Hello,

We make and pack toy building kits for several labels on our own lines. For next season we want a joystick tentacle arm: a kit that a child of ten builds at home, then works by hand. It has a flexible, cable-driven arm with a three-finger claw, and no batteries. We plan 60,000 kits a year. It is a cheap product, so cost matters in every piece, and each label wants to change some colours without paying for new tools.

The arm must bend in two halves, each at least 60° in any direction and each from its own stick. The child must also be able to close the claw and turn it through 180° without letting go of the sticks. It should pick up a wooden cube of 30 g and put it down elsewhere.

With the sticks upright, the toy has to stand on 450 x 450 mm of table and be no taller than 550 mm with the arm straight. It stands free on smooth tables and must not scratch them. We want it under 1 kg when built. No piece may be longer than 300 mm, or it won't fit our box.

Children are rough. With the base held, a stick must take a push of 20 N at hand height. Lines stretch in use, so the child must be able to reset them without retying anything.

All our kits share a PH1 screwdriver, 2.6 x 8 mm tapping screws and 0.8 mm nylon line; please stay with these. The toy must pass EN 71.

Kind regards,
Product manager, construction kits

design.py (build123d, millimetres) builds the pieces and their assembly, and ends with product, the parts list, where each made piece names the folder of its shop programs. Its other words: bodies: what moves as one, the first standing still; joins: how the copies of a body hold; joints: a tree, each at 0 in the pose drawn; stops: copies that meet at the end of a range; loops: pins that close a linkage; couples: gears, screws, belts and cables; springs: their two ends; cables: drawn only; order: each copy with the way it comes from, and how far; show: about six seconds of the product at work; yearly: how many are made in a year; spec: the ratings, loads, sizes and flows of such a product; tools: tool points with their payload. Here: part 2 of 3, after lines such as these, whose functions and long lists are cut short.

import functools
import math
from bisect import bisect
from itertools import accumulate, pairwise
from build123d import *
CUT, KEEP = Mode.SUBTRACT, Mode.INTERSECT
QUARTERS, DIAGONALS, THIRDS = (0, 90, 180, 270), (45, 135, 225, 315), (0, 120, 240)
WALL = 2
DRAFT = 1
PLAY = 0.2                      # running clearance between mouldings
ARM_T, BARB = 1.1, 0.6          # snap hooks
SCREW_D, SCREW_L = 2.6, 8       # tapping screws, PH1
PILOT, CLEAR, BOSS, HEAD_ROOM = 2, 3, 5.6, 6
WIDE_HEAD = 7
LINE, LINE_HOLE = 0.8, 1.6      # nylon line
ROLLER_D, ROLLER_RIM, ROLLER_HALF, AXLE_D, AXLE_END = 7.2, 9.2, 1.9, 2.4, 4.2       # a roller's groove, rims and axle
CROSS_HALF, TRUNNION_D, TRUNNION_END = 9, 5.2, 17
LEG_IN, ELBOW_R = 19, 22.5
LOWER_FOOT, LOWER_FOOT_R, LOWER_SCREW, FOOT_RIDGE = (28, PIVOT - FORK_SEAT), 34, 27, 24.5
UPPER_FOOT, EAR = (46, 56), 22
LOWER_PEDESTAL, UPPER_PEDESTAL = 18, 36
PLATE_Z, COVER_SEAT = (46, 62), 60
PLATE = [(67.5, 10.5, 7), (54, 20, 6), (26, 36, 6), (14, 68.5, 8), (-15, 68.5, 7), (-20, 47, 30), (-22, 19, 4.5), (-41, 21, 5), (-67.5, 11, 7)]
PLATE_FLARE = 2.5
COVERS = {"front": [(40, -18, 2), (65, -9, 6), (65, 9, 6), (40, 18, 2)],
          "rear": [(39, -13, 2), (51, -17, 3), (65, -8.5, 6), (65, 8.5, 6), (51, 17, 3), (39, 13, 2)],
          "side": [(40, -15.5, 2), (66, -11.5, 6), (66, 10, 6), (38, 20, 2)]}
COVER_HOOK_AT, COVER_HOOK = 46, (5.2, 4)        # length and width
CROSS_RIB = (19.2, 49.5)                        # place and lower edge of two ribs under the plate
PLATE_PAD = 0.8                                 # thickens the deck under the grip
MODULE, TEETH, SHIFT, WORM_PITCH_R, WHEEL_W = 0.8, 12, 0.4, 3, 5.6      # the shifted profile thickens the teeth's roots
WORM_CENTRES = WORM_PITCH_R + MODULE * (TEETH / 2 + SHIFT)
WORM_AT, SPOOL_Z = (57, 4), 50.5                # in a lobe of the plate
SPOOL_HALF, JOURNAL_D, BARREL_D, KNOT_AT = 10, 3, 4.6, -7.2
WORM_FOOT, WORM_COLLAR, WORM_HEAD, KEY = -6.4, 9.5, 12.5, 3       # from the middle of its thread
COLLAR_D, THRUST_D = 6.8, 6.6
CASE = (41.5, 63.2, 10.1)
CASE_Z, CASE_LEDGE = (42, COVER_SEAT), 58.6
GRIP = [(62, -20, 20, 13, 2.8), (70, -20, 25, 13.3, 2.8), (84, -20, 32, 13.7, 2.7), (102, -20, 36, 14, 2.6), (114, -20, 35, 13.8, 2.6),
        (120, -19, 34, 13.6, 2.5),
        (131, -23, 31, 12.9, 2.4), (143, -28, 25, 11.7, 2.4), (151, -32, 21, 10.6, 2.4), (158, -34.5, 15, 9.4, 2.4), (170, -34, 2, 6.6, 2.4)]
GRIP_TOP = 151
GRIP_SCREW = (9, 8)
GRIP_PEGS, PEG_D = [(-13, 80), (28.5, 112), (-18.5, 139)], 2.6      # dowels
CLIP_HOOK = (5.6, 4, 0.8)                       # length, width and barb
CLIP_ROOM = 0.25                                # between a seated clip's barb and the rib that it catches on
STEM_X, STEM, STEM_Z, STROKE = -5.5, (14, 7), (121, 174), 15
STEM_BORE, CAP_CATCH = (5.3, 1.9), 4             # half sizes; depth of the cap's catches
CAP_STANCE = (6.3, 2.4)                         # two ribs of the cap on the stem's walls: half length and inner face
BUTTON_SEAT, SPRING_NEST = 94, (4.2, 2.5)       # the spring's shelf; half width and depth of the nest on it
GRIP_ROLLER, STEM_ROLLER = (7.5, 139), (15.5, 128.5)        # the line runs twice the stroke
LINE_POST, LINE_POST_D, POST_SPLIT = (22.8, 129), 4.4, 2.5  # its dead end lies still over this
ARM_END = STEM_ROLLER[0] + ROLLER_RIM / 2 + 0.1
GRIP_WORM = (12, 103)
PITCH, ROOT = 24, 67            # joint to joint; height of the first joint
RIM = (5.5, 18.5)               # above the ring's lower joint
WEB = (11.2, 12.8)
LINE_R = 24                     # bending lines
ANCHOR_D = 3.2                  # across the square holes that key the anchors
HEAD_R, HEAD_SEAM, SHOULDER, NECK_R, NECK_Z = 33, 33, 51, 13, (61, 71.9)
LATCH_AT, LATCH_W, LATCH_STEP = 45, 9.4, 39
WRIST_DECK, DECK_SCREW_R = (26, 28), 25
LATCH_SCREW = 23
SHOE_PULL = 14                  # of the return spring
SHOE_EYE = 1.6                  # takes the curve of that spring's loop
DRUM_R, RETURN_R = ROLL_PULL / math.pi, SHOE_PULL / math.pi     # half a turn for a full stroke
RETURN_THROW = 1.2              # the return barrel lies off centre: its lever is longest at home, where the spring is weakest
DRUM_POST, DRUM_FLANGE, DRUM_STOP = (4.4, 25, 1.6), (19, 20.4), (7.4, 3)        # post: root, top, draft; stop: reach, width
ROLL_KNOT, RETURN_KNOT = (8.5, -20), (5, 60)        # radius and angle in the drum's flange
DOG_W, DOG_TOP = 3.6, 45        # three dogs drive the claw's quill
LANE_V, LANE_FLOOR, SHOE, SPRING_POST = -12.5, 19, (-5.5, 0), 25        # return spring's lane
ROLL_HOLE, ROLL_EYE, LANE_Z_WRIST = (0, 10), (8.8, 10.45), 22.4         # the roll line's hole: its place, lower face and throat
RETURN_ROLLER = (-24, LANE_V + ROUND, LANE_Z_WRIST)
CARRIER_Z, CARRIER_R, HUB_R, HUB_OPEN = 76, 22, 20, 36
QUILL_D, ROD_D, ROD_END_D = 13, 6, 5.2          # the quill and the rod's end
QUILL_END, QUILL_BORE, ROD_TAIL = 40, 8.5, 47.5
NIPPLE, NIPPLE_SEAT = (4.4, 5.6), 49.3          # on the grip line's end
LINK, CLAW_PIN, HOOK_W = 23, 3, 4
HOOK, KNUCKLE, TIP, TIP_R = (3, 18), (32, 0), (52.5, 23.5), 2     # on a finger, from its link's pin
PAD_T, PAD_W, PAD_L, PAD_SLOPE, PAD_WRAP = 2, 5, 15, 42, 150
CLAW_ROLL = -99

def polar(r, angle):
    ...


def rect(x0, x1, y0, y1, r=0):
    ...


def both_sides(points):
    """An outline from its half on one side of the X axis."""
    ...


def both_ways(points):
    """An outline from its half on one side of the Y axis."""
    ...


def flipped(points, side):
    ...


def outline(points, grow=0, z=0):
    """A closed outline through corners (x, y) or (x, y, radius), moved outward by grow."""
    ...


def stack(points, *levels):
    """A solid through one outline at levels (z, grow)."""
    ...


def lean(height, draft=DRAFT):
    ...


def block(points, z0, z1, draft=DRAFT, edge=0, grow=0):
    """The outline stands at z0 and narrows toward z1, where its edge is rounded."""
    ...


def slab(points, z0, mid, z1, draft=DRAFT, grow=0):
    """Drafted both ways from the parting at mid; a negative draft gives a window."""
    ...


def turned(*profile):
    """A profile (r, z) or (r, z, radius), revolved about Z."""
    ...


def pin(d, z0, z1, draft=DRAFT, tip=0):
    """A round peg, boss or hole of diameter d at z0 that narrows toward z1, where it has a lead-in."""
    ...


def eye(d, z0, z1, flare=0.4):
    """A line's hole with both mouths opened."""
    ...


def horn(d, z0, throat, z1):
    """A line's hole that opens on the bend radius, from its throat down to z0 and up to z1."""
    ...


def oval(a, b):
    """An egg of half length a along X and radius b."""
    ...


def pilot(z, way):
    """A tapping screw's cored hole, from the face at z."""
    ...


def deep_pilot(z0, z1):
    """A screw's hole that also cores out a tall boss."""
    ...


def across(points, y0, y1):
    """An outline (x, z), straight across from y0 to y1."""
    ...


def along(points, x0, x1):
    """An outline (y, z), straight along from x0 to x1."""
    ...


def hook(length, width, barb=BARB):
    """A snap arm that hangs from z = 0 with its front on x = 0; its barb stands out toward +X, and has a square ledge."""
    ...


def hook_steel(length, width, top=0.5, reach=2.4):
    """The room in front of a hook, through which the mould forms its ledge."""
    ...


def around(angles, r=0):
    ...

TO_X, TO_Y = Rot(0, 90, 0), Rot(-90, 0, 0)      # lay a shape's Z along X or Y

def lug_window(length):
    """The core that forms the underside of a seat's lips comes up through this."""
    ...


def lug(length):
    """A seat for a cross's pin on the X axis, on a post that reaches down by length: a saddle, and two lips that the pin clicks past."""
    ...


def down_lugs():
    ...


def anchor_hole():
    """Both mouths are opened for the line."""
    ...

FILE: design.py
# ---------------------------------------------------------------- gimbal: a fork half lies with Z along its trunnion and Y toward its foot

def fork_inside(foot):
    """The side of a fork half that faces its mate, as (y, z)."""
    return [(6.4, CROSS_HALF + PLAY), (9, LEG_IN, 6), (foot, LEG_IN), (foot + 0.4, 0)]


def elbow(inset, length):
    """The leg's rounded back, which bends in to the trunnion."""
    r, reach = 8.6 - inset, ELBOW_R - inset
    hub = Vector(0, ELBOW_R - 7.4, CROSS_HALF)
    back = Plane(hub, x_dir=(1, 0, 0), z_dir=(0, -1, 0)) * Face(outline(both_ways([(r, 0.5), (r, reach, r - 0.05)])))
    return Solid.revolve(back, 90, Axis(hub, (1, 0, 0))) + Solid.extrude(back, (0, length - hub.Y, 0))


def fork_hollow(pedestal, foot, screw):
    """Cored from the foot's seat"""
    room = TO_Y * block(both_ways([(8.2, -31.6, 7), (8.2, -LEG_IN - 1.8, 1.5)]), foot[1] + 0.01, pedestal + 1.8)
    return room - Pos(0, 0, screw) * TO_Y * block(rect(-2.4, 2.4, -9, 9), pedestal, foot[1] + 1, 0.6) if screw else room


def fork(foot, pedestal, plan, pockets):
    with BuildPart() as part:
        add(block(both_ways([(7.4, -7.4, 7.3), (8.2, pedestal + 1)]), CROSS_HALF, 40))
        add(elbow(0, pedestal + 1), mode=KEEP)
        add(block(rect(-10.2, 10.2, pedestal, foot[0] + 1), LEG_IN - 1, LOWER_FOOT_R - 0.2, DRAFT)
            & Pos(0, pedestal - 1) * TO_Y * block(rect(-10.3, 10.3, -LOWER_FOOT_R + 0.3, 0, 9), 0, 20, 0))
        add(plan & along([(foot[0], -4), (foot[1], -4), (foot[1], 40), (foot[0] + 0.4, 40), (foot[0], LEG_IN)], -40, 40))
        add(along([(-20, -5), (-20, CROSS_HALF + PLAY), *fork_inside(foot[0]), (foot[0] + 0.4, -5)], -40, 40), mode=CUT)
        for y0, y1 in pockets:
            add(block(rect(-6.2, 6.2, y0, y1), CROSS_HALF, 40) & elbow(1.9, pedestal), mode=CUT)
        add(block(rect(-0.6, 0.6, pedestal - 10, pedestal - 2.5, 0.5), 20, 40, -2) - elbow(0.5, pedestal), mode=CUT)
        add(pin(TRUNNION_D + PLAY + 0.1, TRUNNION_END, CROSS_HALF - 1, 0.6), mode=CUT)
        add(pin(WIDE_HEAD + 1, TRUNNION_END - PLAY, 40, -2), mode=CUT)
    return part.part


def foot_roof(inset):
    """The foot rises to a flat ridge between the legs."""
    return both_ways([(7, FOOT_RIDGE + inset), (24.5, LOWER_FOOT[0] + 0.4 + inset), (24.5, LOWER_FOOT[1] - 1 + inset)])


def lower_fork_hollow():
    """Cored from the seat, all but a ring that holds the eyelet"""
    under_roof = TO_Y * block(rect(-19, 19, 0.2 - LEG_IN, -1.6, 1.5), LOWER_FOOT[1] + 0.01, FOOT_RIDGE) & block(foot_roof(2), -1, LEG_IN, 0)
    return under_roof - TO_Y * pin(9.6, FOOT_RIDGE, LOWER_FOOT[1] + 1) + fork_hollow(LOWER_PEDESTAL, LOWER_FOOT, LOWER_SCREW)


def make_lower_fork():
    disc = TO_Y * pin(2 * LOWER_FOOT_R, 0, 60, 0) & block(rect(-40, 40, 0, 60), 0, 40, 0)
    with BuildPart() as part:
        add(fork(LOWER_FOOT, LOWER_PEDESTAL, disc, [(6.2, 11), (12.2, 16.6)]))
        add(slab(foot_roof(0), 0, LEG_IN, 23))
        add(lower_fork_hollow(), mode=CUT)
        add(Pos(0, 0, LOWER_SCREW) * TO_Y * pilot(LOWER_FOOT[1], -1), mode=CUT)
        add(TO_Y * pin(6, 20, 40, 0), mode=CUT)
    return part.part


UPPER_PLAN = [(19, 0), (18.5, -9, 6), (10, -LOWER_FOOT_R + 0.2, 5), (-10, -LOWER_FOOT_R + 0.2, 5), (-18.5, -9, 6), (-19, 0)]


def upper_fork_hollow():
    cup = TO_Y * block([(19, 3), *UPPER_PLAN[1:-1], (-19, 3)], UPPER_FOOT[1] + 0.01, UPPER_FOOT[0] + 2.2, DRAFT, 0, -1.9)
    notch = TO_Y * block(rect(-18, 18, -CROSS_RIB[0] - 1.3, 1.3 - CROSS_RIB[0]), UPPER_FOOT[1] + 1, CROSS_RIB[1] - 0.3)
    return cup + notch + fork_hollow(UPPER_PEDESTAL, UPPER_FOOT, None)


def make_upper_fork():
    """Each half has one ear, across the split, for a screw from the plate."""
    with BuildPart() as part:
        add(fork(UPPER_FOOT, UPPER_PEDESTAL, TO_Y * block(UPPER_PLAN, 0, 60, 0), [(6.2, 12), (13.2, 19.5), (20.7, 27), (28.2, 34.6)]))
        add(Pos(EAR, 0) * TO_Y * pin(BOSS, UPPER_FOOT[0] + 1, UPPER_FOOT[1], 0))
        add(block(rect(17.5, EAR, UPPER_FOOT[0] + 1, UPPER_FOOT[1]), 0, 2.6, 0))
        add(upper_fork_hollow(), mode=CUT)
        add(Pos(EAR, 0) * TO_Y * pilot(UPPER_FOOT[1], -1), mode=CUT)
        add(TO_Y * pin(5, 40, 52, 0), mode=CUT)
    return part.part


def make_gimbal_cross():
    """The button line passes through its very centre, so tilting does not pull it."""
    with BuildPart() as part:
        add(slab(rect(-CROSS_HALF, CROSS_HALF, -CROSS_HALF, CROSS_HALF, 5), -6.5, 0, 6.5))
        for way in (-1, 1):
            add(block(rect(-6, 6, -6, 6, 4), 7 * way, 1.7 * way, 3), mode=CUT)
        add(horn(LINE_HOLE, -1.7, 0, 1.7), mode=CUT)
        with around(QUARTERS):
            add(TO_X * pin(TRUNNION_D, CROSS_HALF - 1, TRUNNION_END, 0, 0.3))
            add(TO_X * pin(PILOT, TRUNNION_END + 0.01, TRUNNION_END - SCREW_L - 0.4, 0), mode=CUT)
    return part.part


# ---------------------------------------------------------------- plate and its four adjusters

# each lobe: its direction, its cover, and the side on which the worm stands
LOBES = [(0, "rear", -1), (90, "side", 1), (180, "front", 1), (270, "side", -1)]
CASE_PLAN = [(CASE[0], -CASE[2], 1.5), (CASE[1], -CASE[2], 6), (CASE[1], CASE[2], 6), (CASE[0], CASE[2], 1.5)]
PLATE_WINDOW = [(25, 9, 2), (35.5, 9, 2), (35.5, 22, 2), (21, 29, 2)]
# ribs under the deck: how far down each reaches, and its run on one side
PLATE_RIBS = [(PLATE_Z[0] + 1, [(-32, 20.8), (-CROSS_RIB[0], 20.8), (-5, 27.5), (5, 27.5), (25.5, 35.5)]),
              (UPPER_FOOT[1], [(-CROSS_RIB[0], 14.5), (CROSS_RIB[0], 14.5)]),
              (CROSS_RIB[1], [(-CROSS_RIB[0], 0), (-CROSS_RIB[0], 20.8)]), (CROSS_RIB[1], [(CROSS_RIB[0], 0), (CROSS_RIB[0], 33)]),
              (PLATE_Z[0] + 1, [(-CROSS_RIB[0], 20.8), (-CROSS_RIB[0] - 2, 30)])]
RAIL = [(-60, 12), (-41.5, 51.5, 14), (-14, 65.5), (-14, 56.5), (-35.5, 45.5, 6), (-51, 12)]


def cover_plan(kind, side):
    return flipped(COVERS[kind], -side if kind == "side" else 1)


def cover_hooks(kind, side):
    """One on each side edge of a cover, with its barb outward."""
    corners, places = [Vector(p[:2]) for p in cover_plan(kind, side)], []
    for a, b in zip(corners, corners[1:] + corners[:1]):
        if (a.X < COVER_HOOK_AT) != (b.X < COVER_HOOK_AT):
            here, slope = a + (b - a) * ((COVER_HOOK_AT - a.X) / (b.X - a.X)), math.degrees(math.atan((b.Y - a.Y) / (b.X - a.X)))
            places.append(Pos(here.X, here.Y, COVER_SEAT) * Rot(0, 0, slope + math.copysign(90, here.Y)))
    return places


def plate_form(inset):
    low, top = PLATE_Z[0] - (1 if inset else 0), PLATE_Z[1] - inset
    with BuildPart() as form:
        add(stack(both_sides(PLATE), (low, PLATE_FLARE * (PLATE_Z[1] - low) / 16 - inset), (top, PLATE_FLARE * inset / 16 - inset)))
        fillet(form.edges().group_by(Axis.Z)[-1], 2.4 - inset)
        add(across([(-37 - inset * 0.4, top + 0.5), (-29 - inset * 0.3, top - 3.8), (-26 + inset * 0.3, top - 3.8), (-21 + inset * 0.5, top + 0.5)], -26, 26),
            mode=CUT)
    return form.part


def rail():
    """A tube from the front lobe to each side lobe, open and ribbed underneath."""
    with BuildPart() as tube:
        add(block(RAIL, PLATE_Z[0], PLATE_Z[0] + 9, 2))
        fillet([e for e in tube.edges().group_by(Axis.Z)[-1] if e.length > 9.5 or e.geom_type != GeomType.LINE], 3.4)
        with Locations(Pos(-49.5, 25.5) * Rot(0, 0, 65), Pos(-25, 55.5) * Rot(0, 0, 27)):
            add(along(both_ways([(5, PLATE_Z[0]), (4.8, PLATE_Z[0] + 9.7, 4.2)]), -1.2, 1.2))
        add(block(RAIL, PLATE_Z[0] - 0.1, PLATE_Z[0] + 6.4, 2, 0, -2.1) & block(rect(-70, -21.3, 21.3, 80), PLATE_Z[0] - 1, PLATE_Z[1]), mode=CUT)
        with Locations(*(Pos(x, y) * Rot(0, 0, angle) for x, y, angle in ((-47.5, 29.5, 65), (-43.7, 37.7, 65), (-39, 46, 50), (-31, 52.3, 27)))):
            add(block(rect(-0.7, 0.7, -3, 3), PLATE_Z[0] + 7, PLATE_Z[0] + 1))
        mirror(about=Plane.XZ)
    return tube.part


def cover_slot():
    return block(rect(-ARM_T - BARB - 0.1, 0.15, -COVER_HOOK[1] / 2 - 0.3, COVER_HOOK[1] / 2 + 0.3), 0.1, -COVER_HOOK[0] - 1, -0.6)


def plate_ribs():
    """Carry the lobes' pull in to the grip; two of them cross the fork's foot in notches."""
    under, inside = PLATE_Z[1] - WALL, plate_form(WALL / 2)
    ribs = [block(rect(-23, CROSS_RIB[0], -27, 27, 6), under + 0.5, under - PLATE_PAD, 20)]
    for low, run in PLATE_RIBS:
        for a, b in (pair for side in (-1, 1) for pair in pairwise(flipped(run, side))):
            heading = math.degrees(math.atan2(b[1] - a[1], b[0] - a[0]))
            ribs.append(Pos(*a) * Rot(0, 0, heading) * block(rect(-1.1, math.dist(a, b) + 1.1, -1.1, 1.1, 1), under + 0.5, low, 0.6))
    return [rib & inside for rib in ribs]


def make_plate():
    outer, room, rails, under = plate_form(0), plate_form(WALL), rail(), PLATE_Z[1] - WALL
    plans, windows = [(Rot(0, 0, angle), cover_plan(kind, side)) for angle, kind, side in LOBES], [flipped(PLATE_WINDOW, side) for side in (-1, 1)]
    hooks = [Rot(0, 0, angle) * place for angle, kind, side in LOBES for place in cover_hooks(kind, side)]
    with BuildPart() as part:
        add(rails)
        add(stack(both_sides(PLATE), (PLATE_Z[0] - 1, PLATE_FLARE - 1), (PLATE_Z[1], -1)), mode=CUT)
        add(outer)
        add(room, mode=CUT)
        add(plate_ribs())
        add(Pos(-35, 0, PLATE_Z[1] - 1.2) * oval(4, 2) - room)
        add([turn * block(plan, under + 1, CASE_LEDGE - 1.5, DRAFT, 0, 1.4) for turn, plan in plans])
        add([place * block(rect(0, 2.2, -3.2, 3.2), 0.5, 0.1 - COVER_HOOK[0]) for place in hooks])
        add([turn * block(plan, COVER_SEAT, PLATE_Z[1] + 0.1, 0, 0, 0.15) for turn, plan in plans], mode=CUT)
        with around(QUARTERS):
            add(block(CASE_PLAN, CASE_LEDGE, COVER_SEAT + 0.1, 0, 0, 0.85) + block(CASE_PLAN, CASE_LEDGE - 2, COVER_SEAT, 0, 0, 0.1), mode=CUT)
        add([place * cover_slot() for place in hooks], mode=CUT)
        add([block(window, under + 0.5, UPPER_FOOT[1] + 0.5, DRAFT, 0, 1.6) for window in windows])
        add([block(window, PLATE_Z[1] + 0.1, UPPER_FOOT[1], 3) for window in windows], mode=CUT)
        with Locations((0, -EAR), (0, EAR)):
            add(pin(HEAD_ROOM + 3.6, under + 0.5, UPPER_FOOT[1]))
            add(pin(HEAD_ROOM + 0.6, PLATE_Z[1] + 0.1, UPPER_FOOT[1] + WALL) + pin(CLEAR, UPPER_FOOT[1] - 1, under, 0), mode=CUT)
        add([block(flipped([(-11, 34.5), (16, 32.5), (16, 33.5), (-11, 35.5)], side), PLATE_Z[1] + 1, PLATE_Z[1] - 0.4, 0) for side in (-1, 1)], mode=CUT)
        add(block(rect(-5, 5, -3.5, 3.5, 3), PLATE_Z[1] - 0.5, PLATE_Z[1] + 1.5, 0, 0.4))       # locates the grip
        add([eye(3, under - PLATE_PAD, PLATE_Z[1] + 1.5),
             *(Pos(side * GRIP_SCREW[0], -side * GRIP_SCREW[1]) * pin(CLEAR, under - 1, PLATE_Z[1] + 1, 0) for side in (-1, 1))], mode=CUT)
    return part.part


def cover(kind, side):
    spool = WORM_AT[0] - WORM_CENTRES
    with BuildPart() as part:
        add(block(cover_plan(kind, side), COVER_SEAT, PLATE_Z[1] + 0.5, 0, 0.7))
        with Locations((WORM_AT[0], side * WORM_AT[1])):
            add(turned((0, 59), (COLLAR_D / 2 + 0.1, 59), (COLLAR_D / 2 + 0.1, COVER_SEAT + 1.1), (4.8, COVER_SEAT + 1.1), (5.3, 63), (0, 63)), mode=CUT)
        with Locations(*cover_hooks(kind, side)):
            add(hook(*COVER_HOOK))
        with Locations((spool, SPOOL_HALF - 0.75), (spool, 0.75 - SPOOL_HALF)):     # hold the spool down
            add(block(rect(-1.4, 1.4, -0.65, 0.65), COVER_SEAT, SPOOL_Z + JOURNAL_D / 2 + PLAY / 2, 0.6))
    return part.part


def make_front_cover():
    return cover("front", 1)


def make_rear_cover():
    return cover("rear", -1)


def make_right_cover():
    return cover("side", 1)


def make_left_cover():
    return cover("side", -1)


def spool_saddles():
    x, r = WORM_AT[0] - WORM_CENTRES, (JOURNAL_D + PLAY) / 2
    return across([(x - r - 0.12, COVER_SEAT + 1), (x - r, SPOOL_Z - r, r - 0.05), (x + r, SPOOL_Z - r, r - 0.05), (x + r + 0.12, COVER_SEAT + 1)], -15, 15)


def make_adjuster_case():
    """The worm stands in either of the floor's holes, and the line leaves by the other; its pull seats both worm and spool."""
    floor = SPOOL_Z + WORM_FOOT
    with BuildPart() as part:
        add(block(CASE_PLAN, CASE_Z[1], CASE_Z[0], 0.6, 0.8))
        add(block(CASE_PLAN, CASE_LEDGE, CASE_Z[1], 0, 0, 0.7))
        add(block(CASE_PLAN, CASE_Z[1] + 0.01, floor, 0.6, 0, -1.2), mode=CUT)
        add(spool_saddles(), mode=CUT)
        with Locations((WORM_AT[0], WORM_AT[1]), (WORM_AT[0], -WORM_AT[1])):
            add(horn(JOURNAL_D + PLAY, CASE_Z[0], floor - 0.8, floor), mode=CUT)
    return part.part


def make_worm():
    """Single start, right hand, along Z; the tool turns its square head. It locks itself, so the line stays as set; a flange at each end takes its thrust."""
    lead, root, crest = math.pi * MODULE, WORM_PITCH_R - 1.25 * MODULE - 0.1, WORM_PITCH_R + MODULE
    half = lambda r: lead / 4 - 0.14 - (r - WORM_PITCH_R) * math.tan(math.radians(20))
    flank = Plane.XZ * Face(outline([(root - 0.2, -half(root - 0.2)), (crest, -half(crest)), (crest, half(crest)), (root - 0.2, half(root - 0.2))]))
    turn = Solid.sweep(flank, Wire([Edge.make_helix(lead, lead, WORM_PITCH_R)]), is_frenet=True)
    with BuildPart() as part:
        add(turned((0, WORM_FOOT - 2.1), (JOURNAL_D / 2 - 0.3, WORM_FOOT - 2.1), (JOURNAL_D / 2, WORM_FOOT - 1.8), (JOURNAL_D / 2, WORM_FOOT + 0.1),
                   (THRUST_D / 2, WORM_FOOT + 0.1), (THRUST_D / 2, WORM_FOOT + 1), (root, WORM_FOOT + 1.2), (root, WORM_COLLAR - 1.5),
                   (4.2, WORM_COLLAR - 1.5), (4.2, WORM_COLLAR - 0.1), (COLLAR_D / 2, WORM_COLLAR - 0.1), (COLLAR_D / 2, WORM_COLLAR + 1),
                   (0, WORM_COLLAR + 1)).rotate(Axis.Z, 90))
        for k in range(3):
            add(Pos(0, 0, (k - 1.5) * lead) * Rot(0, 0, 180) * turn)
        add(Rot(0, 0, 45) * block(rect(-KEY / 2, KEY / 2, -KEY / 2, KEY / 2), WORM_COLLAR, WORM_HEAD, 0, 0.3))
    return part.part


def make_spool():
    """Wheel and barrel in one, along Z; a tooth space faces X."""
    pitch_r, pressure = MODULE * TEETH / 2, math.radians(20)
    base, tip, root = pitch_r * math.cos(pressure), pitch_r + (0.8 + SHIFT) * MODULE, pitch_r - (1.25 - SHIFT) * MODULE
    involute = lambda r: math.tan(a := math.acos(min(base / r, 1))) - a
    half = lambda r: math.degrees((MODULE * (math.pi / 2 + 2 * SHIFT * math.tan(pressure)) - 0.14) / (2 * pitch_r) + involute(pitch_r) - involute(r))
    wheel, shoulder = (WORM_AT[1] - WHEEL_W / 2, WORM_AT[1] + WHEEL_W / 2), SPOOL_HALF - 1.4
    with BuildPart() as part:
        with BuildSketch(Plane.XY.offset(wheel[0])):
            with BuildLine():
                for k in range(TEETH):
                    a, after = (k + 0.5) * 360 / TEETH, (k + 1.5) * 360 / TEETH
                    for s in (-1, 1):
                        Line(polar(root, a + s * half(base)), polar(base, a + s * half(base)))
                        ThreePointArc(*(polar(r, a + s * half(r)) for r in (base, (base + tip) / 2, tip)))
                    Line(polar(tip, a - half(tip)), polar(tip, a + half(tip)))
                    Line(polar(root, a + half(base)), polar(root, after - half(base)))
            make_face()
        extrude(amount=wheel[1] - wheel[0])
        for start, way in ((wheel[0], -1), (wheel[1], 1)):
            add(pin(BARREL_D, start, way * shoulder, 0.6))
            add(pin(JOURNAL_D, way * shoulder, way * SPOOL_HALF, 0, 0.2))
        add(pin(1.6, SPOOL_HALF + 0.1, KNOT_AT + 1.6, 0.5), mode=CUT)
        add(Pos(0, 0, KNOT_AT) * TO_X * pin(1.2, -3, 3, 0), mode=CUT)
    return part.part


# ---------------------------------------------------------------- grips: side view, Y up, split at Z = 0

def grip_section(h, front, rear, half, n):
    """Half of a full oval across the grip, leaning in from the split for draft."""
    x, reach, slope = (front + rear) / 2, (rear - front) / 2, lean(half, 2)
    turns = [k * math.pi / 400 for k in range(401)]
    rise = [math.sin(t) ** (2 / n) if 0 < k < 400 else 0 for k, t in enumerate(turns)]
    fine = [Vector(x + (reach - slope * r) * math.copysign(abs(math.cos(t)) ** (2 / n), math.cos(t)), h, half * r) for t, r in zip(turns, rise)]
    run = [0, *accumulate((b - a).length for a, b in zip(fine, fine[1:]))]
    spots = [(bisect(run, s := run[-1] * k / 16) - 1, s) for k in range(1, 16)]
    points = [fine[0], *(fine[i] + (fine[i + 1] - fine[i]) * ((s - run[i]) / (run[i + 1] - run[i])) for i, s in spots), fine[-1]]
    ways = [Vector(-slope, 0, way * half).normalized() * (run[-1] / 16) for way in (1, -1)]
    return Wire([Edge.make_spline(points, ways, parameters=list(range(17)), scale=False), Edge.make_line(fine[-1], fine[0])])


@functools.cache
def grip_form(inset):
    """One half of the grip, through its rows at even steps; an inner form reaches past the split."""
    heights, sections = [row[0] for row in GRIP], []
    for h in range(heights[0] - 6, heights[-1] + 1, 6):
        k = min(max(bisect(heights, h) - 1, 0), len(GRIP) - 2)
        _, front, rear, half, n = (a + (b - a) * (h - heights[k]) / (heights[k + 1] - heights[k]) for a, b in zip(GRIP[k], GRIP[k + 1]))
        sections.append(Pos(0, 0, -0.5 * bool(inset)) * grip_section(h, front + 1.06 * inset, rear - 1.06 * inset, half - inset + 0.5 * bool(inset), n))
    return Solid.make_loft(sections)


def grip_bounds(inset):
    """Cuts the grip's foot, its flat top and the slope of its nose."""
    side = [(-50, GRIP[0][0] - 3), (50, GRIP[0][0] - 3), (50, GRIP_TOP + 0.3), (-15.5, GRIP_TOP + 0.3, 6), (-30.5, 164.5, 2.5), (-37, 157), (-50, 157)]
    return block(side, -1, 20, 3, 0, -inset) & block(rect(-60, 60, GRIP[0][0] + inset, 200), -2, 21, DRAFT if inset else 0)


# the clips that bind the shells: where each one's back lies, which way it faces, and its length
GRIP_CLIPS = {"nose": ((-26, 152.5), 200, 10.5), "heel": ((21.5, 138.5), 15, 7.5)}
GRIP_PLAQUE = [(-14.5, -5, 1), (14, -5, 4), (14, 5, 4), (-14.5, 5, 1)]


def clip_place(name):
    """Z out of the grip, Y across it."""
    (x, h), facing, _ = GRIP_CLIPS[name]
    return Pos(x, h) * Rot(0, 0, facing) * TO_X * Rot(0, 0, 90)


def clip_gap(name, grow=0):
    """Widens away from the split, for draft."""
    at, facing, length = GRIP_CLIPS[name]
    return Pos(*at) * Rot(0, 0, facing) * block(rect(0.02, 14, -length / 2 - 0.1, length / 2 + 0.1), -1, 16, -DRAFT, 0, grow)


def clip_end(name):
    """At the root of a clip's hook: X out of the grip, Y beyond the clip's end."""
    at, facing, length = GRIP_CLIPS[name]
    return Pos(*at) * Rot(0, 0, facing) * Pos(0, length / 2)


def clip_channel(name):
    return clip_end(name) * block(rect(-CLIP_HOOK[0] - 1.8, 0.05, -ARM_T - CLIP_HOOK[2] + 0.05, 0.12), -1, CLIP_HOOK[1] / 2 + PLAY, 0)


def clip_peg(grow):
    """Half of it stands on each shell, so the clip binds the two."""
    return block(rect(-1.6, 1.6, -3, 3, 1.5), -1, 2.9 + grow, 0, 0, grow)


def grip_clip(name):
    half, skin = GRIP_CLIPS[name][2] / 2, grip_form(0) & grip_bounds(0)
    with BuildPart() as part:
        add(clip_place(name).inverse() * skin & block(rect(-half, half, -16, 16), 0, 14, 1.5))
        mirror(about=Plane.XZ)
        add(clip_peg(0.05), mode=CUT)
        add(Pos(half, 0) * hook(*CLIP_HOOK))
    return part.part


def make_nose_clip():
    return grip_clip("nose")


def make_heel_clip():
    return grip_clip("heel")


def plaque_gap():
    return Pos(0, GRIP_TOP - 3) * TO_Y * block([(-14.7, 1), (14.2, 1), (14.2, -5.2, 4), (-14.5, -5.2, 1)], 0, 4.5, 0)


def grip_lines():
    """Panel lines, finger grooves and the first finger's hollow."""
    def stroke(*points):
        return [Pos(*a) * Rot(0, 0, math.degrees(math.atan2(b[1] - a[1], b[0] - a[0]))) * block(rect(-0.3, math.dist(a, b) + 0.3, -0.5, 0.5), 3.5, 20, -2)
                for a, b in zip(points, points[1:])]
    return [block([(-32, 143), (-22, 139, 6), (-9.5, 121, 3), (-14, 116.5, 3), (-24, 118.5)], 3.5, 20, -2), *stroke((-18, 146), (-12.5, 142)),
            *stroke((-17, 114), (-13, 111), (10, 63.5)), *stroke((19, 135), (9, 135), (7.5, 118), (29, 82)),
            *stroke((-18.5, 72), (-3, 72), (-1, 70)), *stroke((-18.5, 83), (-7, 83), (-5, 81)), *stroke((-18.5, 94), (-11.5, 94), (-9.5, 92))]


def grip_foot_gap():
    """Fits over the plate's boss, and lets the line out."""
    return TO_Y * block(rect(-5.15, 5.15, -3.65, 3.65, 3), GRIP[0][0] - 1, GRIP[0][0] + 3, 0)


def grip_screw_boss(side):
    return Pos(side * GRIP_SCREW[0], 0, GRIP_SCREW[1]) * TO_Y


@functools.cache
def grip_fill():
    """Posts and ribs reach half way into the wall."""
    return grip_form(WALL / 2) & grip_bounds(WALL / 2) & block(rect(-60, 60, 0, 200), 0, 20, 0)


def grip_post(d, z):
    return pin(d + 2 * lean(16 - z), 16, z)


@functools.cache
def grip_half():
    """All that the four shells have alike."""
    fill, room = grip_fill(), grip_form(WALL) & grip_bounds(WALL)
    spool, x0, x1 = GRIP_WORM[1] - WORM_CENTRES, STEM_X - STEM[0] / 2, STEM_X + STEM[0] / 2
    rib = lambda x0, x1, y0, y1, z=0: block(rect(x0, x1, y0, y1), 16, z, 0.7, 0, lean(16 - z, 0.7))
    with BuildPart() as inside:         # posts and ribs
        with Locations(*GRIP_PEGS):
            add(grip_post(5.2, 0))
        with Locations(GRIP_ROLLER):
            add(grip_post(5, ROLLER_HALF + 0.15))
            add(rib(-0.65, 0.65, ROLLER_RIM / 2 + PLAY, GRIP_TOP - 4.5 - GRIP_ROLLER[1]))        # keeps a slack line in the groove
        with Locations(LINE_POST):
            add(grip_post(LINE_POST_D, POST_SPLIT))
        for x in (GRIP_WORM[0] + WORM_AT[1] - SPOOL_HALF + 0.6, GRIP_WORM[0] + WORM_AT[1] + SPOOL_HALF - 0.6):
            add(rib(x - 0.6, x + 0.6, spool - 3.6, spool + 2.9))
        add(rib(-21, STEM_X + 4.5, BUTTON_SEAT - 1.5, BUTTON_SEAT - 0.05))
        for x in (STEM_X - SPRING_NEST[0] - 0.6, STEM_X, STEM_X + SPRING_NEST[0] + 0.6):        # the spring's foot stands between these
            add(rib(x - 0.6, x + 0.6, BUTTON_SEAT - 1.5, BUTTON_SEAT + SPRING_NEST[1]))
        add(rib(-25, x1 - 0.5, STEM_Z[0] + 4.1, STEM_Z[0] + 5.5))
        # takes the side thrust of the stem's fork, and shuts its roller in
        add(rib(ARM_END + PLAY, ARM_END + PLAY + 1.3, STEM_ROLLER[1] - STROKE - 6, LINE_POST[1] - 3, 0.8))
        add(rib(ARM_END + PLAY, ARM_END + PLAY + 1.3, LINE_POST[1] - 4, LINE_POST[1], POST_SPLIT))
        for y in (GRIP_PEGS[1][1], STEM_Z[0]):
            add(rib(ARM_END + 1, 40, y - 0.6, y + 0.6, 2.6))
        for name in GRIP_CLIPS:
            add(clip_end(name) * rib(CLIP_ROOM - CLIP_HOOK[0], 0, 0.12, 1.5))
        add(rib(-21, x0 + 1, STEM_Z[0] - STROKE - 1.5, STEM_Z[0] - STROKE - 0.1))
        add(rib(-14, 13, GRIP_TOP - 5.2, GRIP_TOP - 3.9, STEM[1] / 2 + 0.6))
        add(fill, mode=KEEP)
    with BuildPart() as grooves:
        add(grip_lines())
        add(grip_form(0.5), mode=CUT)
    with BuildPart() as part:
        add(grip_form(0) & grip_bounds(0))
        add(grooves.part, mode=CUT)
        add(room.cut(*(clip_gap(name, 1.6) for name in GRIP_CLIPS)), mode=CUT)
        add(inside.part)
        add([clip_gap(name) + clip_channel(name) for name in GRIP_CLIPS], mode=CUT)
        add([clip_place(name) * clip_peg(0) & block(rect(-60, 60, 0, 200), 0, 20, 0) for name in GRIP_CLIPS])
        add(plaque_gap(), mode=CUT)
        add(block(rect(x0 - PLAY, x1 + PLAY, STEM_Z[0] + 3, STEM_Z[0] + 7), -1, STEM[1] / 2 + PLAY / 2, 0), mode=CUT)
        add(block(rect(STEM_X - 4.1, STEM_X + 4.1, BUTTON_SEAT, STEM_Z[0] - 2), 4.1, -1, -0.6), mode=CUT)
        add(Pos(0, spool) * TO_X * pin(JOURNAL_D + PLAY, 3, 28, 0), mode=CUT)
        add(Pos(*GRIP_ROLLER) * pin(AXLE_D + PLAY + 0.05, 1.5, 7.5, 0.6), mode=CUT)
    return part.part


def grip_shell(side, port):
    """side: 1 the shell with the pegs, -1 its mate; port: the worm's head shows in this one."""
    half, fill, worm, post, pegs = grip_half(), grip_fill(), Pos(*GRIP_WORM), Pos(*LINE_POST), [Pos(*spot) for spot in GRIP_PEGS]
    seat = worm * (grip_post(10.4, WORM_COLLAR) if port else grip_post(THRUST_D + 0.6, -WORM_FOOT))
    boss = grip_screw_boss(side) * block([(-2.6, -8), (2.6, -8), (2.5, 2.6, 2.4), (-2.5, 2.6, 2.4)], GRIP[0][0] + 1, GRIP[0][0] + 8.5, 0)
    with BuildPart() as part:
        add(half)
        add([seat & fill, boss & fill])
        add([grip_foot_gap(), grip_screw_boss(side) * pilot(GRIP[0][0], 1)], mode=CUT)
        with Locations(worm):
            if port:
                add(turned((4, 12.7), (8.8, 12.7), (7.6, 15, 0.6), (4, 15)))
                add(pin(11, 12.6, 16, -20) + pin(COLLAR_D + PLAY, 8, 16, -DRAFT), mode=CUT)
            else:
                add(pin(JOURNAL_D + PLAY + 0.1, 5, 10.5, 0.6), mode=CUT)
        if side > 0:        # the post's two halves meet beside the line
            add([post * pin(1.8, POST_SPLIT, 0, 0, 0.3), *(peg * pin(PEG_D - PLAY, 0.1, -2.6, 0, 0.3) for peg in pegs)])
        else:
            add(post * pin(LINE_POST_D, POST_SPLIT, 0.05 - POST_SPLIT, 0.6))
            add([post * pin(2.05, -POST_SPLIT, 5, 0.6), *(peg * turned((0, -1), (PEG_D / 2, -1), (PEG_D / 2, 2.7), (PEG_D / 2 - 0.1, 7), (0, 7)) for peg in pegs)],
                mode=CUT)
            mirror(about=Plane.YZ, mode=Mode.REPLACE)
    return part.part


def make_left_grip_outer():
    return grip_shell(1, False)


def make_left_grip_inner():
    return grip_shell(-1, True)


def make_right_grip_inner():
    return grip_shell(1, True)


def make_right_grip_outer():
    return grip_shell(-1, False)


def make_grip_plaque():
    """Closes the top of a grip and guides the stem."""
    with BuildPart() as part:
        add(block(GRIP_PLAQUE, -2.2, 0.4, 0, 0.4))
        add(block(rect(-14.5, 12.5, -5.8, 5.8, 2), -3.8, -2.2, 0))
        add(block(rect(3.4, 10.8, -3.3, 3.3, 1), -3.9, -1.4), mode=CUT)
        add(block(rect(STEM_X - STEM[0] / 2, STEM_X + STEM[0] / 2, -STEM[1] / 2, STEM[1] / 2, 1), -4, 1, 0.6, 0, PLAY), mode=CUT)
    return part.part


STEM_PARTING = -2.4
AXLE_DROP = 0.25        # a roller goes in this much below its seat, where the line's pull then keeps it

def stem_bore(beyond=0.01):
    (x, y), straight = STEM_BORE, STEM_Z[1] - CAP_CATCH - 2
    mouth = rect(-x, x, -y, y, 0.5)
    return Pos(STEM_X, 0) * TO_Y * (block(mouth, STEM_Z[1] + beyond, straight, 0) + block(mouth, straight, STEM_Z[0] + 2, 0.6))


def stem_gap(end=ARM_END + 1):
    """Between the cheeks of the stem's fork."""
    return TO_X * block(rect(-ROLLER_HALF - 0.05, ROLLER_HALF + 0.05, STEM_ROLLER[1] - ROLLER_RIM / 2 - AXLE_DROP, GRIP_ROLLER[1]), STEM_X + STEM[0] / 2, end, -0.6)


def stem_seat():
    r = (AXLE_D + PLAY) / 2
    slot = block([(-r, -r, r - 0.1), (6, -r), (6, r), (-r, r, r - 0.1)], -5, 5, 0)
    return Pos(*STEM_ROLLER) * (pin(2 * r + 0.02, -5, 5, 0) + Pos(0, -AXLE_DROP) * slot)


def make_button_stem():
    """The roller in its fork draws a loop of the line down; the bridge under the roller keeps a slack loop in the groove."""
    x0, x1, half = STEM_X - STEM[0] / 2, STEM_X + STEM[0] / 2, STEM[1] / 2
    x, y = STEM_ROLLER
    bridge = y - ROLLER_RIM / 2 - 1.6
    fork = [(x1 - 1.5, y - 4), (x - 4, y - 4), (x - 3, bridge, 0.5), (ARM_END, bridge, 0.8), (ARM_END, y + 3.2, 1), (x1 - 1.5, y + 6.5)]
    with BuildPart() as part:
        add(slab(rect(x0, x1, *STEM_Z), -half, STEM_PARTING, half))
        chamfer([e for e in part.edges().filter_by(Axis.Y) if abs(e.center().Z) > half - 0.1], 0.7)
        add(slab(rect(x0 - 2.5, x0 + 1, STEM_Z[0], STEM_Z[0] + 4), -half, STEM_PARTING, half))
        add(slab(fork, -half, STEM_PARTING, half))
        add(stem_gap(), mode=CUT)
        add(stem_seat(), mode=CUT)
        add(slab(rect(STEM_X - 1.2, STEM_X + 1.2, STEM_Z[0] - 3.5, STEM_Z[0] + 1, 1), -2.7, STEM_PARTING, 2.7))
        add(stem_bore(), mode=CUT)
        for side in (-1, 1):        # the cap's hooks catch here
            add(Pos(STEM_X + side * (STEM_BORE[0] + 1.5), STEM_Z[1] - CAP_CATCH - 0.9) * slab(rect(-2, 2, -1, 1), -4, STEM_PARTING, 4, -0.6), mode=CUT)
    return part.part


def cap_form(inset):
    plan = block(rect(-16.5, 12.5, -7.5, 7.5, 6.5), -3.5 - inset, 6, 3, 0, -inset)
    return plan & across([(-20, -6), (16, -6), (16, -3.6 - inset), (3, 5 - inset, 12), (-14, 5 - inset, 4), (-20, 0 - inset)], -9, 9)


def cap_hooks():
    """Where each of the cap's two hooks leaves its roof, and its length and width."""
    return [(Rot(0, 0, a) * Pos(STEM_BORE[0] - 0.15, 0, z), (z + CAP_CATCH, 2.6)) for a, z in ((0, 2.3), (180, 3.2))]


def make_button_cap():
    with BuildPart() as part:
        add(cap_form(0))
        add(cap_form(1.8), mode=CUT)
        add(across([(-20, -7), (4, -7), (1, -0.8, 1), (-20, -0.8)], -9, 9), mode=CUT)
        with Locations((-1.8, 0), (1.8, 0)):        # two ribs stand on the stem and reach into it
            add(block(rect(-0.6, 0.6, -3.2, 3.2), 0, 2.9, 0))
            add(block(rect(-0.6, 0.6, -3.2, 3.2), 2.9, 3.4, 0) & cap_form(0.9))
            add(block(rect(-0.6, 0.6, 0.1 - STEM_BORE[1], STEM_BORE[1] - 0.1), 0, -2.5))
        for side in (-1, 1):        # two more lie along it, so that a thumb off centre does not lever the hooks out
            add(block(flipped(rect(-CAP_STANCE[0], CAP_STANCE[0], CAP_STANCE[1], STEM[1] / 2), side), 4, 0, 0.6) & cap_form(0.9))
        for place, size in cap_hooks():
            add(place * hook_steel(*size, top=5), mode=CUT)
            add(place * hook(*size))
    return part.part


def make_roller():
    """Nylon, to run in acetal and ABS. The button lines and the wrist's return line turn in its groove"""
    axle, rim = AXLE_D / 2, ROLLER_RIM / 2
    half = [(0, AXLE_END), (axle - 0.2, AXLE_END), (axle, AXLE_END - 0.2), (axle, ROLLER_HALF), (rim, ROLLER_HALF - 0.15), (rim, 0.95), (ROLLER_D / 2, 0.3, 0.4)]
    with BuildPart() as part:
        add(turned(*both_sides(half)))
    return part.part


# ---------------------------------------------------------------- wrist: heights from the last joint

WRIST = Rot(0, 0, LATCH_AT)     # X through the latches
HEAD_IN = HEAD_R - 1.8


def latch_slot(width, z0, z1):
    return block(rect(24.5, HEAD_R + 2, -width / 2, width / 2), z0, z1, -DRAFT)


def housing_slot():
    return latch_slot(LATCH_W + 0.8, 21, HEAD_SEAM + 1) & block(rect(29, 40, -9, 9), 0, 50, 0)


def make_wrist_housing():
    (post_d, post_top, taper), (roller_x, roller_y, roller_z) = DRUM_POST, RETURN_ROLLER
    with BuildPart() as part:
        add(turned((30.6, RIM[0]), (32, RIM[0], 0.5), (HEAD_R - 0.4, 12), (HEAD_R, HEAD_SEAM), (HEAD_IN, HEAD_SEAM), (HEAD_IN - 0.4, WEB[1]), (0, WEB[1]),
                   (0, WEB[0]), (30.45, WEB[0])))
        with Locations(*down_lugs()):
            add(lug(WEB[0]))
            add(lug_window(WEB[0]), mode=CUT)
        with around(QUARTERS, LINE_R):
            add(pin(ANCHOR_D + 2.6, PITCH / 2 - 1.5, PITCH / 2 + 1.5, 0))
            add(anchor_hole(), mode=CUT)
        add(pin(post_d, WEB[1], post_top, taper, 0.1))      # the drum turns on it, and its small top takes the grip line's pull
        add(horn(1.4, WEB[0], WEB[1], WEB[1]) + pin(1.4, WEB[1], post_top + 1, -0.6), mode=CUT)
        with Locations(WRIST * Pos(*ROLL_HOLE)):
            add(pin(7.4, WEB[0], ROLL_EYE[0]))
            add(horn(2, *ROLL_EYE, WEB[1]), mode=CUT)
        with Locations(WRIST, WRIST * Rot(0, 0, 180)):
            add(housing_slot(), mode=CUT)
            add(across([(31.9, RIM[0] - 1), (HEAD_R - 0.65, 12), (HEAD_R - 0.45, 22), (35, 22), (35, RIM[0] - 1)], -0.15, 0.15), mode=CUT)
            for side in (-1, 1):
                add(block(flipped(rect(18.5, 28, LATCH_W / 2 + 0.1, LATCH_W / 2 + 1.4), side), WEB[1], WEB[1] + 3, 0))
            add(block(rect(17.5, 18.8, -LATCH_W / 2 - 1.4, LATCH_W / 2 + 1.4), WEB[1], WEB[1] + 3, 0))
            add(Pos(LATCH_SCREW, 0) * pin(CLEAR, WEB[0] - 1, WEB[1] + 1, 0), mode=CUT)
            add(Pos(0, DECK_SCREW_R) * pin(BOSS + 0.3, WEB[1], WRIST_DECK[0], 0.6))
            add(Pos(0, DECK_SCREW_R) * deep_pilot(WRIST_DECK[0] + 0.1, WEB[1] + 1), mode=CUT)
        with Locations(WRIST):
            add(block(rect(SHOE[0] - SHOE_PULL, SHOE[1], LANE_V + 0.4, LANE_V + 1.8), WEB[1], LANE_FLOOR, 0.6))
            add(Pos(SPRING_POST, LANE_V) * pin(4.2, WEB[1], LANE_FLOOR))
            add(Pos(SPRING_POST, LANE_V) * pin(2.7, LANE_FLOOR, WRIST_DECK[0] - 0.2, 0.6))
            add(Pos(roller_x, roller_y) * pin(5.8, WEB[1], roller_z - ROLLER_HALF - 0.1))
            add(Pos(roller_x, roller_y) * pin(AXLE_D + PLAY + 0.1, roller_z, WEB[1] + 1, 0.6), mode=CUT)
    return part.part


def make_wrist_deck():
    """Holds the drum, the shoe and the roller down; the drum's stop runs half a turn in its arc"""
    (reach, width), (roller_x, roller_y, roller_z) = DRUM_STOP, RETURN_ROLLER
    with BuildPart() as part:
        add(pin(2 * HEAD_IN - 1.2, *WRIST_DECK, 0))
        add(pin(QUILL_D - 0.4, 20, 30, 0), mode=CUT)
        add(pin(2 * reach + 0.8, 20, 30, 0) & block(rect(-9, 9, -width / 2 - 0.05, 9), 20, 30, 0), mode=CUT)
        with Locations((roller_x, roller_y)):
            add(pin(5.2, WRIST_DECK[0], roller_z + ROLLER_HALF + 0.1))
            add(pin(AXLE_D + PLAY, 20, 30, 0), mode=CUT)
        with around((0, 180)):
            add(block(both_sides([(24.5, LATCH_W / 2 + 0.5), (28, LATCH_W / 2 + 0.5), (28, LATCH_W / 2 + 2), (40, LATCH_W / 2 + 2)]), 20, 30, 0), mode=CUT)
            add(Pos(0, DECK_SCREW_R) * pin(CLEAR, 20, 30, 0), mode=CUT)
        add(block(rect(SHOE[0] - SHOE_PULL - 0.3, SHOE[1] + 1.5, LANE_V - 1.4, LANE_V + 1.4), 20, 30, 0), mode=CUT)
    return part.part


DRUM_CAP = (24.4, WRIST_DECK[0] - PLAY)     # its upper flange


def drum_hollow():
    """Cores the lower barrel, and hides the return line's knot."""
    return turned((3.7, WEB[1]), (DRUM_R - 1.9, WEB[1]), (DRUM_R - 2, DRUM_FLANGE[0]), (3.8, DRUM_FLANGE[0]))


def make_drum():
    """X through the latches, at home. The roll line unwinds its lower barrel and the return line winds on the upper; both are knotted in the flange between."""
    (post_d, post_top, taper), (under, over), (reach, width), low = DRUM_POST, DRUM_FLANGE, DRUM_STOP, WEB[1] + 0.3
    roll, tube = DRUM_R - LINE / 2, (QUILL_BORE / 2 + 0.1, QUILL_D / 2 - 0.4)
    with BuildPart() as part:
        add(turned((0, low), (roll - 0.05, low), (roll + 0.05, under), (DRUM_R + 2, under), (DRUM_R + 2, over), (0, over + 0.2)))
        add(Pos(0, -RETURN_THROW) * pin(2 * RETURN_R - LINE, under, DRUM_CAP[1], 0))
        add(turned((0, DRUM_CAP[0] - 0.2), (reach, DRUM_CAP[0]), (reach, DRUM_CAP[1]), (tube[1], DRUM_CAP[1]), (tube[1] - 0.2, DOG_TOP), (tube[0] + 0.2, DOG_TOP),
                   (tube[0], post_top + 1.6), (0, post_top + 1.6)))
        add(block(rect(tube[0] + 0.5, reach - 0.2, -width / 2, width / 2), DRUM_CAP[1], WRIST_DECK[1], 0))
        dogs = [Rot(0, 0, CLAW_ROLL - LATCH_AT + a) * block(rect(0, 9, -DOG_W / 2, DOG_W / 2), QUILL_END - 1, DOG_TOP + 1, 2, 0, 0.1) for a in THIRDS]
        add(pin(QUILL_D + 1, QUILL_END - 0.4, DOG_TOP + 0.5, 0).cut(*dogs), mode=CUT)
        add(drum_hollow(), mode=CUT)
        add(pin(post_d + PLAY, WEB[1], post_top, taper), mode=CUT)
        add(pin(1.8, post_top - 1, post_top + 2, 0), mode=CUT)
        with Locations(polar(*ROLL_KNOT), polar(*RETURN_KNOT)):
            add(pin(1.2, under - 0.1, over + 1, 0), mode=CUT)
    return part.part


def make_spring_shoe():
    """Side view, Y up: it slides between the housing's rib and the deck, and carries the spring's loop."""
    with BuildPart() as part:
        add(slab(rect(*SHOE, LANE_FLOOR + 0.1, WRIST_DECK[0] - 0.1, 0.5), -1.9, 0, 1.9))
        add(slab(rect(*SHOE, WRIST_DECK[0] - 1, WRIST_DECK[1]), -1.3, 0, 1.3))
        add(Pos(SHOE[0] + 1.6, LANE_Z_WRIST) * pin(1.2, -3, 3, 0), mode=CUT)
        add(Pos(SHOE[1] - 1.7, LANE_Z_WRIST) * pin(SHOE_EYE, -3, 3, 0), mode=CUT)
    return part.part


def latch_pilot():
    return Pos(LATCH_SCREW, 0) * TO_Y * pilot(WEB[1], 1)


def make_latch():
    """Side view, Y up. Its foot is screwed to the housing's floor: pressing the button bends its arm in, and the ears leave the cup's steps."""
    half, ear = LATCH_W / 2, HEAD_R - 0.8
    with BuildPart() as part:
        add(slab([(19, WEB[1]), (30.2, WEB[1]), (30.2, WEB[1] + 2), (29.3, WEB[1] + 2.6), (29.3, 23), (HEAD_R, 25.5, 1), (HEAD_R + 0.4, 34),
                  (HEAD_R + 2.8, 36, 1), (HEAD_R + 2.6, 46.5, 1.5), (29, 49, 1),
                  (27.7, 47), (27.7, WEB[1] + 2.4, 1), (19, WEB[1] + 2.4)], -half, 0, half, 0.6))
        add(Pos(LATCH_SCREW, 0) * TO_Y * pin(BOSS, WEB[1] + 1, WEB[1] + SCREW_L + 0.4, 0))
        add(latch_pilot(), mode=CUT)
        add(slab([(29.4, 26), (31.4, 27), (31.6, 35), (29.4, 35)], -half - 1, 0, half + 1, -0.6), mode=CUT)
        add(slab([(32.5, 37), (34.2, 37.5), (34.2, 45.3), (32.1, 46.3)], -half - 1, 0, half + 1, -0.6), mode=CUT)
        add(Pos(HEAD_R + 2.7, 43) * TO_X * pin(1.8, 0.2, -0.3, 30), mode=CUT)
        add(slab([(28.5, LATCH_STEP + 0.1), (ear, LATCH_STEP + 0.1), (ear, LATCH_STEP + 0.9), (29.8, LATCH_STEP + 5), (28.5, LATCH_STEP + 5)],
                 -half - 1.5, 0, half + 1.5, 0.6))
    return part.part


# ---------------------------------------------------------------- claw

SLEEVE_END = NECK_Z[0] + 2      # of the bearing in the cup's neck


def cup_form(inset):
    low = HEAD_SEAM - (1 if inset else 0)
    with BuildPart() as form:
        add(turned((0, low), (HEAD_R - inset, low), (HEAD_R - 0.5 - inset, SHOULDER - inset * 0.6, 4.5 - inset), (NECK_R - inset, NECK_Z[0] - inset * 0.6),
                   (NECK_R - 0.3 - inset, NECK_Z[1] - inset), (0, NECK_Z[1] - inset)))
        with around((90, 270)):
            add(Pos(0, 0, NECK_Z[0] + 5) * Rot(0, 117, 0) * turned((0, 11), (5 - inset, 11), (5 - inset, 35 - inset, 4.95 - inset), (0, 35 - inset)))
            if not inset:
                add(Pos(0, 0, 59) * TO_X * pin(13.4, 10, 15.5, 8, 0.6))
    return form.part


def cup_slots():
    return [Rot(0, 0, a) * s for a in (0, 180) for s in (latch_slot(LATCH_W + 0.6, HEAD_SEAM - 4, NECK_Z[0]), latch_slot(LATCH_W + 3.4, LATCH_STEP, NECK_Z[0]))]


def make_cup():
    """X through the latches."""
    room = cup_form(1.8)
    with BuildPart() as part:
        add(cup_form(0))
        add(room, mode=CUT)
        add(turned((HEAD_IN - 1.6, HEAD_SEAM - 2.8), (HEAD_IN - 0.8, HEAD_SEAM - 2.8), (HEAD_IN - 0.38, HEAD_SEAM - 2.1), (HEAD_IN - 0.35, HEAD_SEAM),
                   (HEAD_IN + 0.5, HEAD_SEAM), (HEAD_IN + 0.3, SHOULDER - 1.5), (HEAD_IN - 1.9, SHOULDER + 0.1))
            & block(rect(-22, 22, -40, 40), SHOULDER + 1, 30, DRAFT))      # two tongues centre it in the housing
        add(pin(QUILL_D + 3.8, NECK_Z[1] - 1, SLEEVE_END))
        add(pin(QUILL_D + PLAY + 0.2, NECK_Z[1] + 1, NECK_Z[0], 0.6), mode=CUT)
        with around((0, 180)):
            add(block(rect(NECK_R - 1, NECK_R + 0.7, -0.7, 0.7), NECK_Z[0] - 0.8, NECK_Z[1] - 0.3))
            add(across([(NECK_R - 0.5, NECK_Z[0] - 0.5), (21, 56.2), (21, 57.8), (NECK_R - 0.5, NECK_Z[0] + 1.1)], -0.7, 0.7))
            add(across([(20.5, 56.2), (26, 53.4), (26, 55), (21.2, 57.5)], -5.8, 5.8))
            for y in (-9.5, 9.5):
                add(Pos(27, y) * pin(2.6, 56, 51.9, 10), mode=CUT)
        add(cup_slots(), mode=CUT)
    return part.part


def claw_forks(r, root):
    """Three pairs of cheeks, each with its pin at radius r."""
    with BuildPart() as forks:
        with around(THIRDS):
            for side in (-1, 1):
                y = side * (HOOK_W + 2 * PLAY) / 2
                add(across([(root, -3.4), (r + 3.4, -3.4, 3.35), (r + 3.4, 3.4, 3.35), (root, 3.4)], y, y + side * 2)
                    & slab(flipped(rect(0, 40, abs(y), abs(y) + 2), side), -4, 0, 4))
                add(Pos(r, 0) * TO_Y * pin(3.6, y + side, y + side * 2.3, 0))
            add(Pos(r, 0) * TO_Y * pin(CLAW_PIN, -3, 3, 0))
    return forks.part


def quill_bore():
    return pin(QUILL_BORE, -3, QUILL_END - CARRIER_Z - 0.1, -0.6)


def quill_catch_gap():
    """Frees a catch, 4 wide, from the quill's wall."""
    root, tip = -4.5, SLEEVE_END - CARRIER_Z - 3
    return along([(-3.2, root), (-3.2, tip - 1.2), (3.2, tip - 1.2), (3.2, root), (2, root), (2, tip), (-2, tip), (-2, root)], 2, 9)


def make_carrier():
    """Nylon. Its quill snaps through the cup's neck and turns there; three slots in its end sit on the drum's dogs. The well seats the claw's spring."""
    r, end, ledge = QUILL_D / 2, QUILL_END - CARRIER_Z, SLEEVE_END - CARRIER_Z - 0.4
    with BuildPart() as part:
        add(turned((0, end), (r - lean(end + 3.5, 0.6), end), (r, -3.5), (13.4, -3.35), (13.5, 0), (13.4, 3.5, 0.6), (11.4, 3.5), (11.3, -1.5), (9, -1.5),
                   (8.9, 2.5), (7.4, 2.5), (7.3, -1.5), (4.2, -1.5), (4.2, 0), (ROD_D / 2 + 0.15, 0), (ROD_D / 2 + 0.15, -3.1), (0, -3.1)))
        with around((90, 270)):
            add(turned((r - 1, ledge), (r + 0.7, ledge), (r + 0.7, ledge - 0.4), (r - 0.3, ledge - 2.6), (r - 1, ledge - 2.6))
                & block(rect(0, 9, -2, 2), -20, 0, 0))
            add(quill_catch_gap(), mode=CUT)
        add(quill_bore(), mode=CUT)
        with around(THIRDS):
            add(block(rect(0, 9, -DOG_W / 2, DOG_W / 2), DOG_TOP - CARRIER_Z, end - 1, -2), mode=CUT)
        add(claw_forks(CARRIER_R, 11.8))
    return part.part


ROD_DATUM = CARRIER_Z + HUB_OPEN                        # height of the hub's pins
ROD_STOP, HUB_SEAT, HUB_TOP = -3 - HUB_OPEN, -5, 4      # from them


def nipple_socket():
    """Open to one side, with a slit for the line."""
    r, seat = (NIPPLE[0] + PLAY) / 2, NIPPLE_SEAT - ROD_DATUM
    pocket = along(both_ways([(r, -r, r - 0.05), (r + 0.1, 5)]), seat, seat + NIPPLE[1] + 0.4)
    return pocket + along(both_ways([(0.5, -0.5, 0.45), (0.6, 5)]), ROD_TAIL - ROD_DATUM - 1, seat + 1)


def make_rod():
    """Lies along X, with the hub's pins at 0. With the hub pushed in, its tail stands out of the quill, and the grip line's nipple slips in or out sideways."""
    tail, top = ROD_TAIL - ROD_DATUM, NIPPLE_SEAT + NIPPLE[1] + 2 - ROD_DATUM
    with BuildPart() as part:
        add(TO_X * turned((0, ROD_STOP - 2), (4, ROD_STOP - 2), (4, ROD_STOP), (ROD_D / 2, ROD_STOP), (ROD_D / 2, HUB_SEAT), (ROD_END_D / 2, HUB_SEAT),
                          (ROD_END_D / 2, HUB_TOP - 0.5), (ROD_END_D / 2 - 0.3, HUB_TOP - 0.2), (0, HUB_TOP - 0.2)))
        add(slab(rect(top - 1, ROD_STOP - 1, -2.4, 2.4), -1.2, 0, 1.2))
        add(TO_X * pin(7.6, top, tail, 0, 0.5))
        add(nipple_socket(), mode=CUT)
        for way in (-1, 1):
            add(block(rect(ROD_STOP + 1.5, HUB_SEAT - 0.5, -1, 1, 0.8), way * 3.2, way * 0.8, 3), mode=CUT)
        add(TO_X * pilot(HUB_TOP - 0.2, -1), mode=CUT)
    return part.part


def make_line_nipple():
    """The grip line is knotted in it once; with the claw off, it keeps the line from running back into the spine"""
    d, length = NIPPLE
    with BuildPart() as part:
        add(pin(d, 0, length, 0.6))
        add(pin(2.5, length + 0.1, 1.5), mode=CUT)
        add(pin(1.1, -1, 2, 0), mode=CUT)
    return part.part


def make_hub():
    with BuildPart() as part:
        add(turned((4, -9), (5.9, -9), (6, 2.4), (10.2, 0.2), (10.3, -3.5), (12.2, -3.5), (12.3, 0), (12.2, 1.5), (6.5, HUB_TOP + 0.8), (5.2, HUB_TOP + 0.8),
                   (5.2, HUB_TOP),
                   (ROD_END_D / 2 + 0.2, HUB_TOP), (ROD_END_D / 2 + 0.1, HUB_SEAT), (3.95, HUB_SEAT)))
        add(claw_forks(HUB_R, 10.6))
        with around((60, 180, 300)):
            add(across([(7.5, 3.7), (11, 1.7), (11, 6), (7.5, 6)], -0.5, 0.5), mode=CUT)
    return part.part


def make_rod_cap():
    with BuildPart() as part:
        add(turned((CLEAR / 2, 0), (5, 0), (4.2, 4.6, 0.7), (2.8, 4.6), (2.7, 1.5), (CLEAR / 2, 1.5)))
    return part.part


def click(bore, angle, z0, z1):
    """A pin's seat with a narrower mouth that opens toward angle."""
    mouth = both_sides([(0, bore / 2 - 0.4), (1.9, bore / 2 - 0.4), (4.2, bore / 2 + 0.7)])
    return pin(bore, z0, z1, 0) + Rot(0, 0, angle) * block(mouth, z0, z1, 0)


def link_cores():
    return [TO_Y * click(CLAW_PIN + PLAY, 90, -6, 6), TO_Y * block(rect(6, 13.5, -0.8, 0.8, 0.7), -6, 6, 0)]


FORK_HALF = HOOK_W / 2 + PLAY + 1.8     # of a link


def make_link():
    """X from the carrier's pin to the finger's; its hook opens toward -Z."""
    gap = HOOK_W / 2 + PLAY
    with BuildPart() as part:
        add(TO_Y * pin(6.2, -HOOK_W / 2, HOOK_W / 2, 0) & slab(rect(-4, 4, -HOOK_W / 2, HOOK_W / 2), -4, 0, 4))
        add(slab(rect(2, LINK - 6, -HOOK_W / 2, HOOK_W / 2), -2.2, 0, 2.2))
        add(slab(rect(4.4, 15, -2.7, 2.7, 1), -2.9, 0, 2.9))
        add(across([(LINK - 6.6, -3.4), (LINK + 3.4, -3.4, 3.35), (LINK + 3.4, 3.4, 3.35), (LINK - 6.6, 3.4)], -6, 6)
            & slab(rect(LINK - 6.5, 30, -FORK_HALF, FORK_HALF), -4, 0, 4))
        add(slab(rect(LINK - 4.6, 31, -gap, gap), -4, 0, 4, -DRAFT), mode=CUT)
        for side in (-1, 1):
            add(Pos(LINK, 0) * TO_Y * pin(5, side * (FORK_HALF - 1), side * (FORK_HALF + 0.3), 0))
            add(Pos(LINK, 0) * TO_Y * pin(3.2, side * FORK_HALF, side * (FORK_HALF + 0.7), 10))
            for x in (8.8, 11.2):
                add(Pos(x, 0) * pin(1.4, side * 2.5, side * 3.4, 5, 0.3))
        # the pin's flats pass the finger's hook only with the link swung beyond its working range
        add(Pos(LINK, 0) * TO_Y * pin(CLAW_PIN, -3, 3, 0) & block(rect(0, 30, -3, 3), -1.1, 1.1, 0))
        add(link_cores(), mode=CUT)
    return part.part


HOOK_MOUTH, LINK_MOUTH = -5, -123       # which way a finger's two hooks open: away from their loads


def on_tip(back, out):
    """A place beside the finger's gripping face: back from the tip's centre, and out from it."""
    return tuple(t - b + o for t, b, o in zip(TIP, polar(back, PAD_SLOPE), polar(out, PAD_SLOPE + 90)))
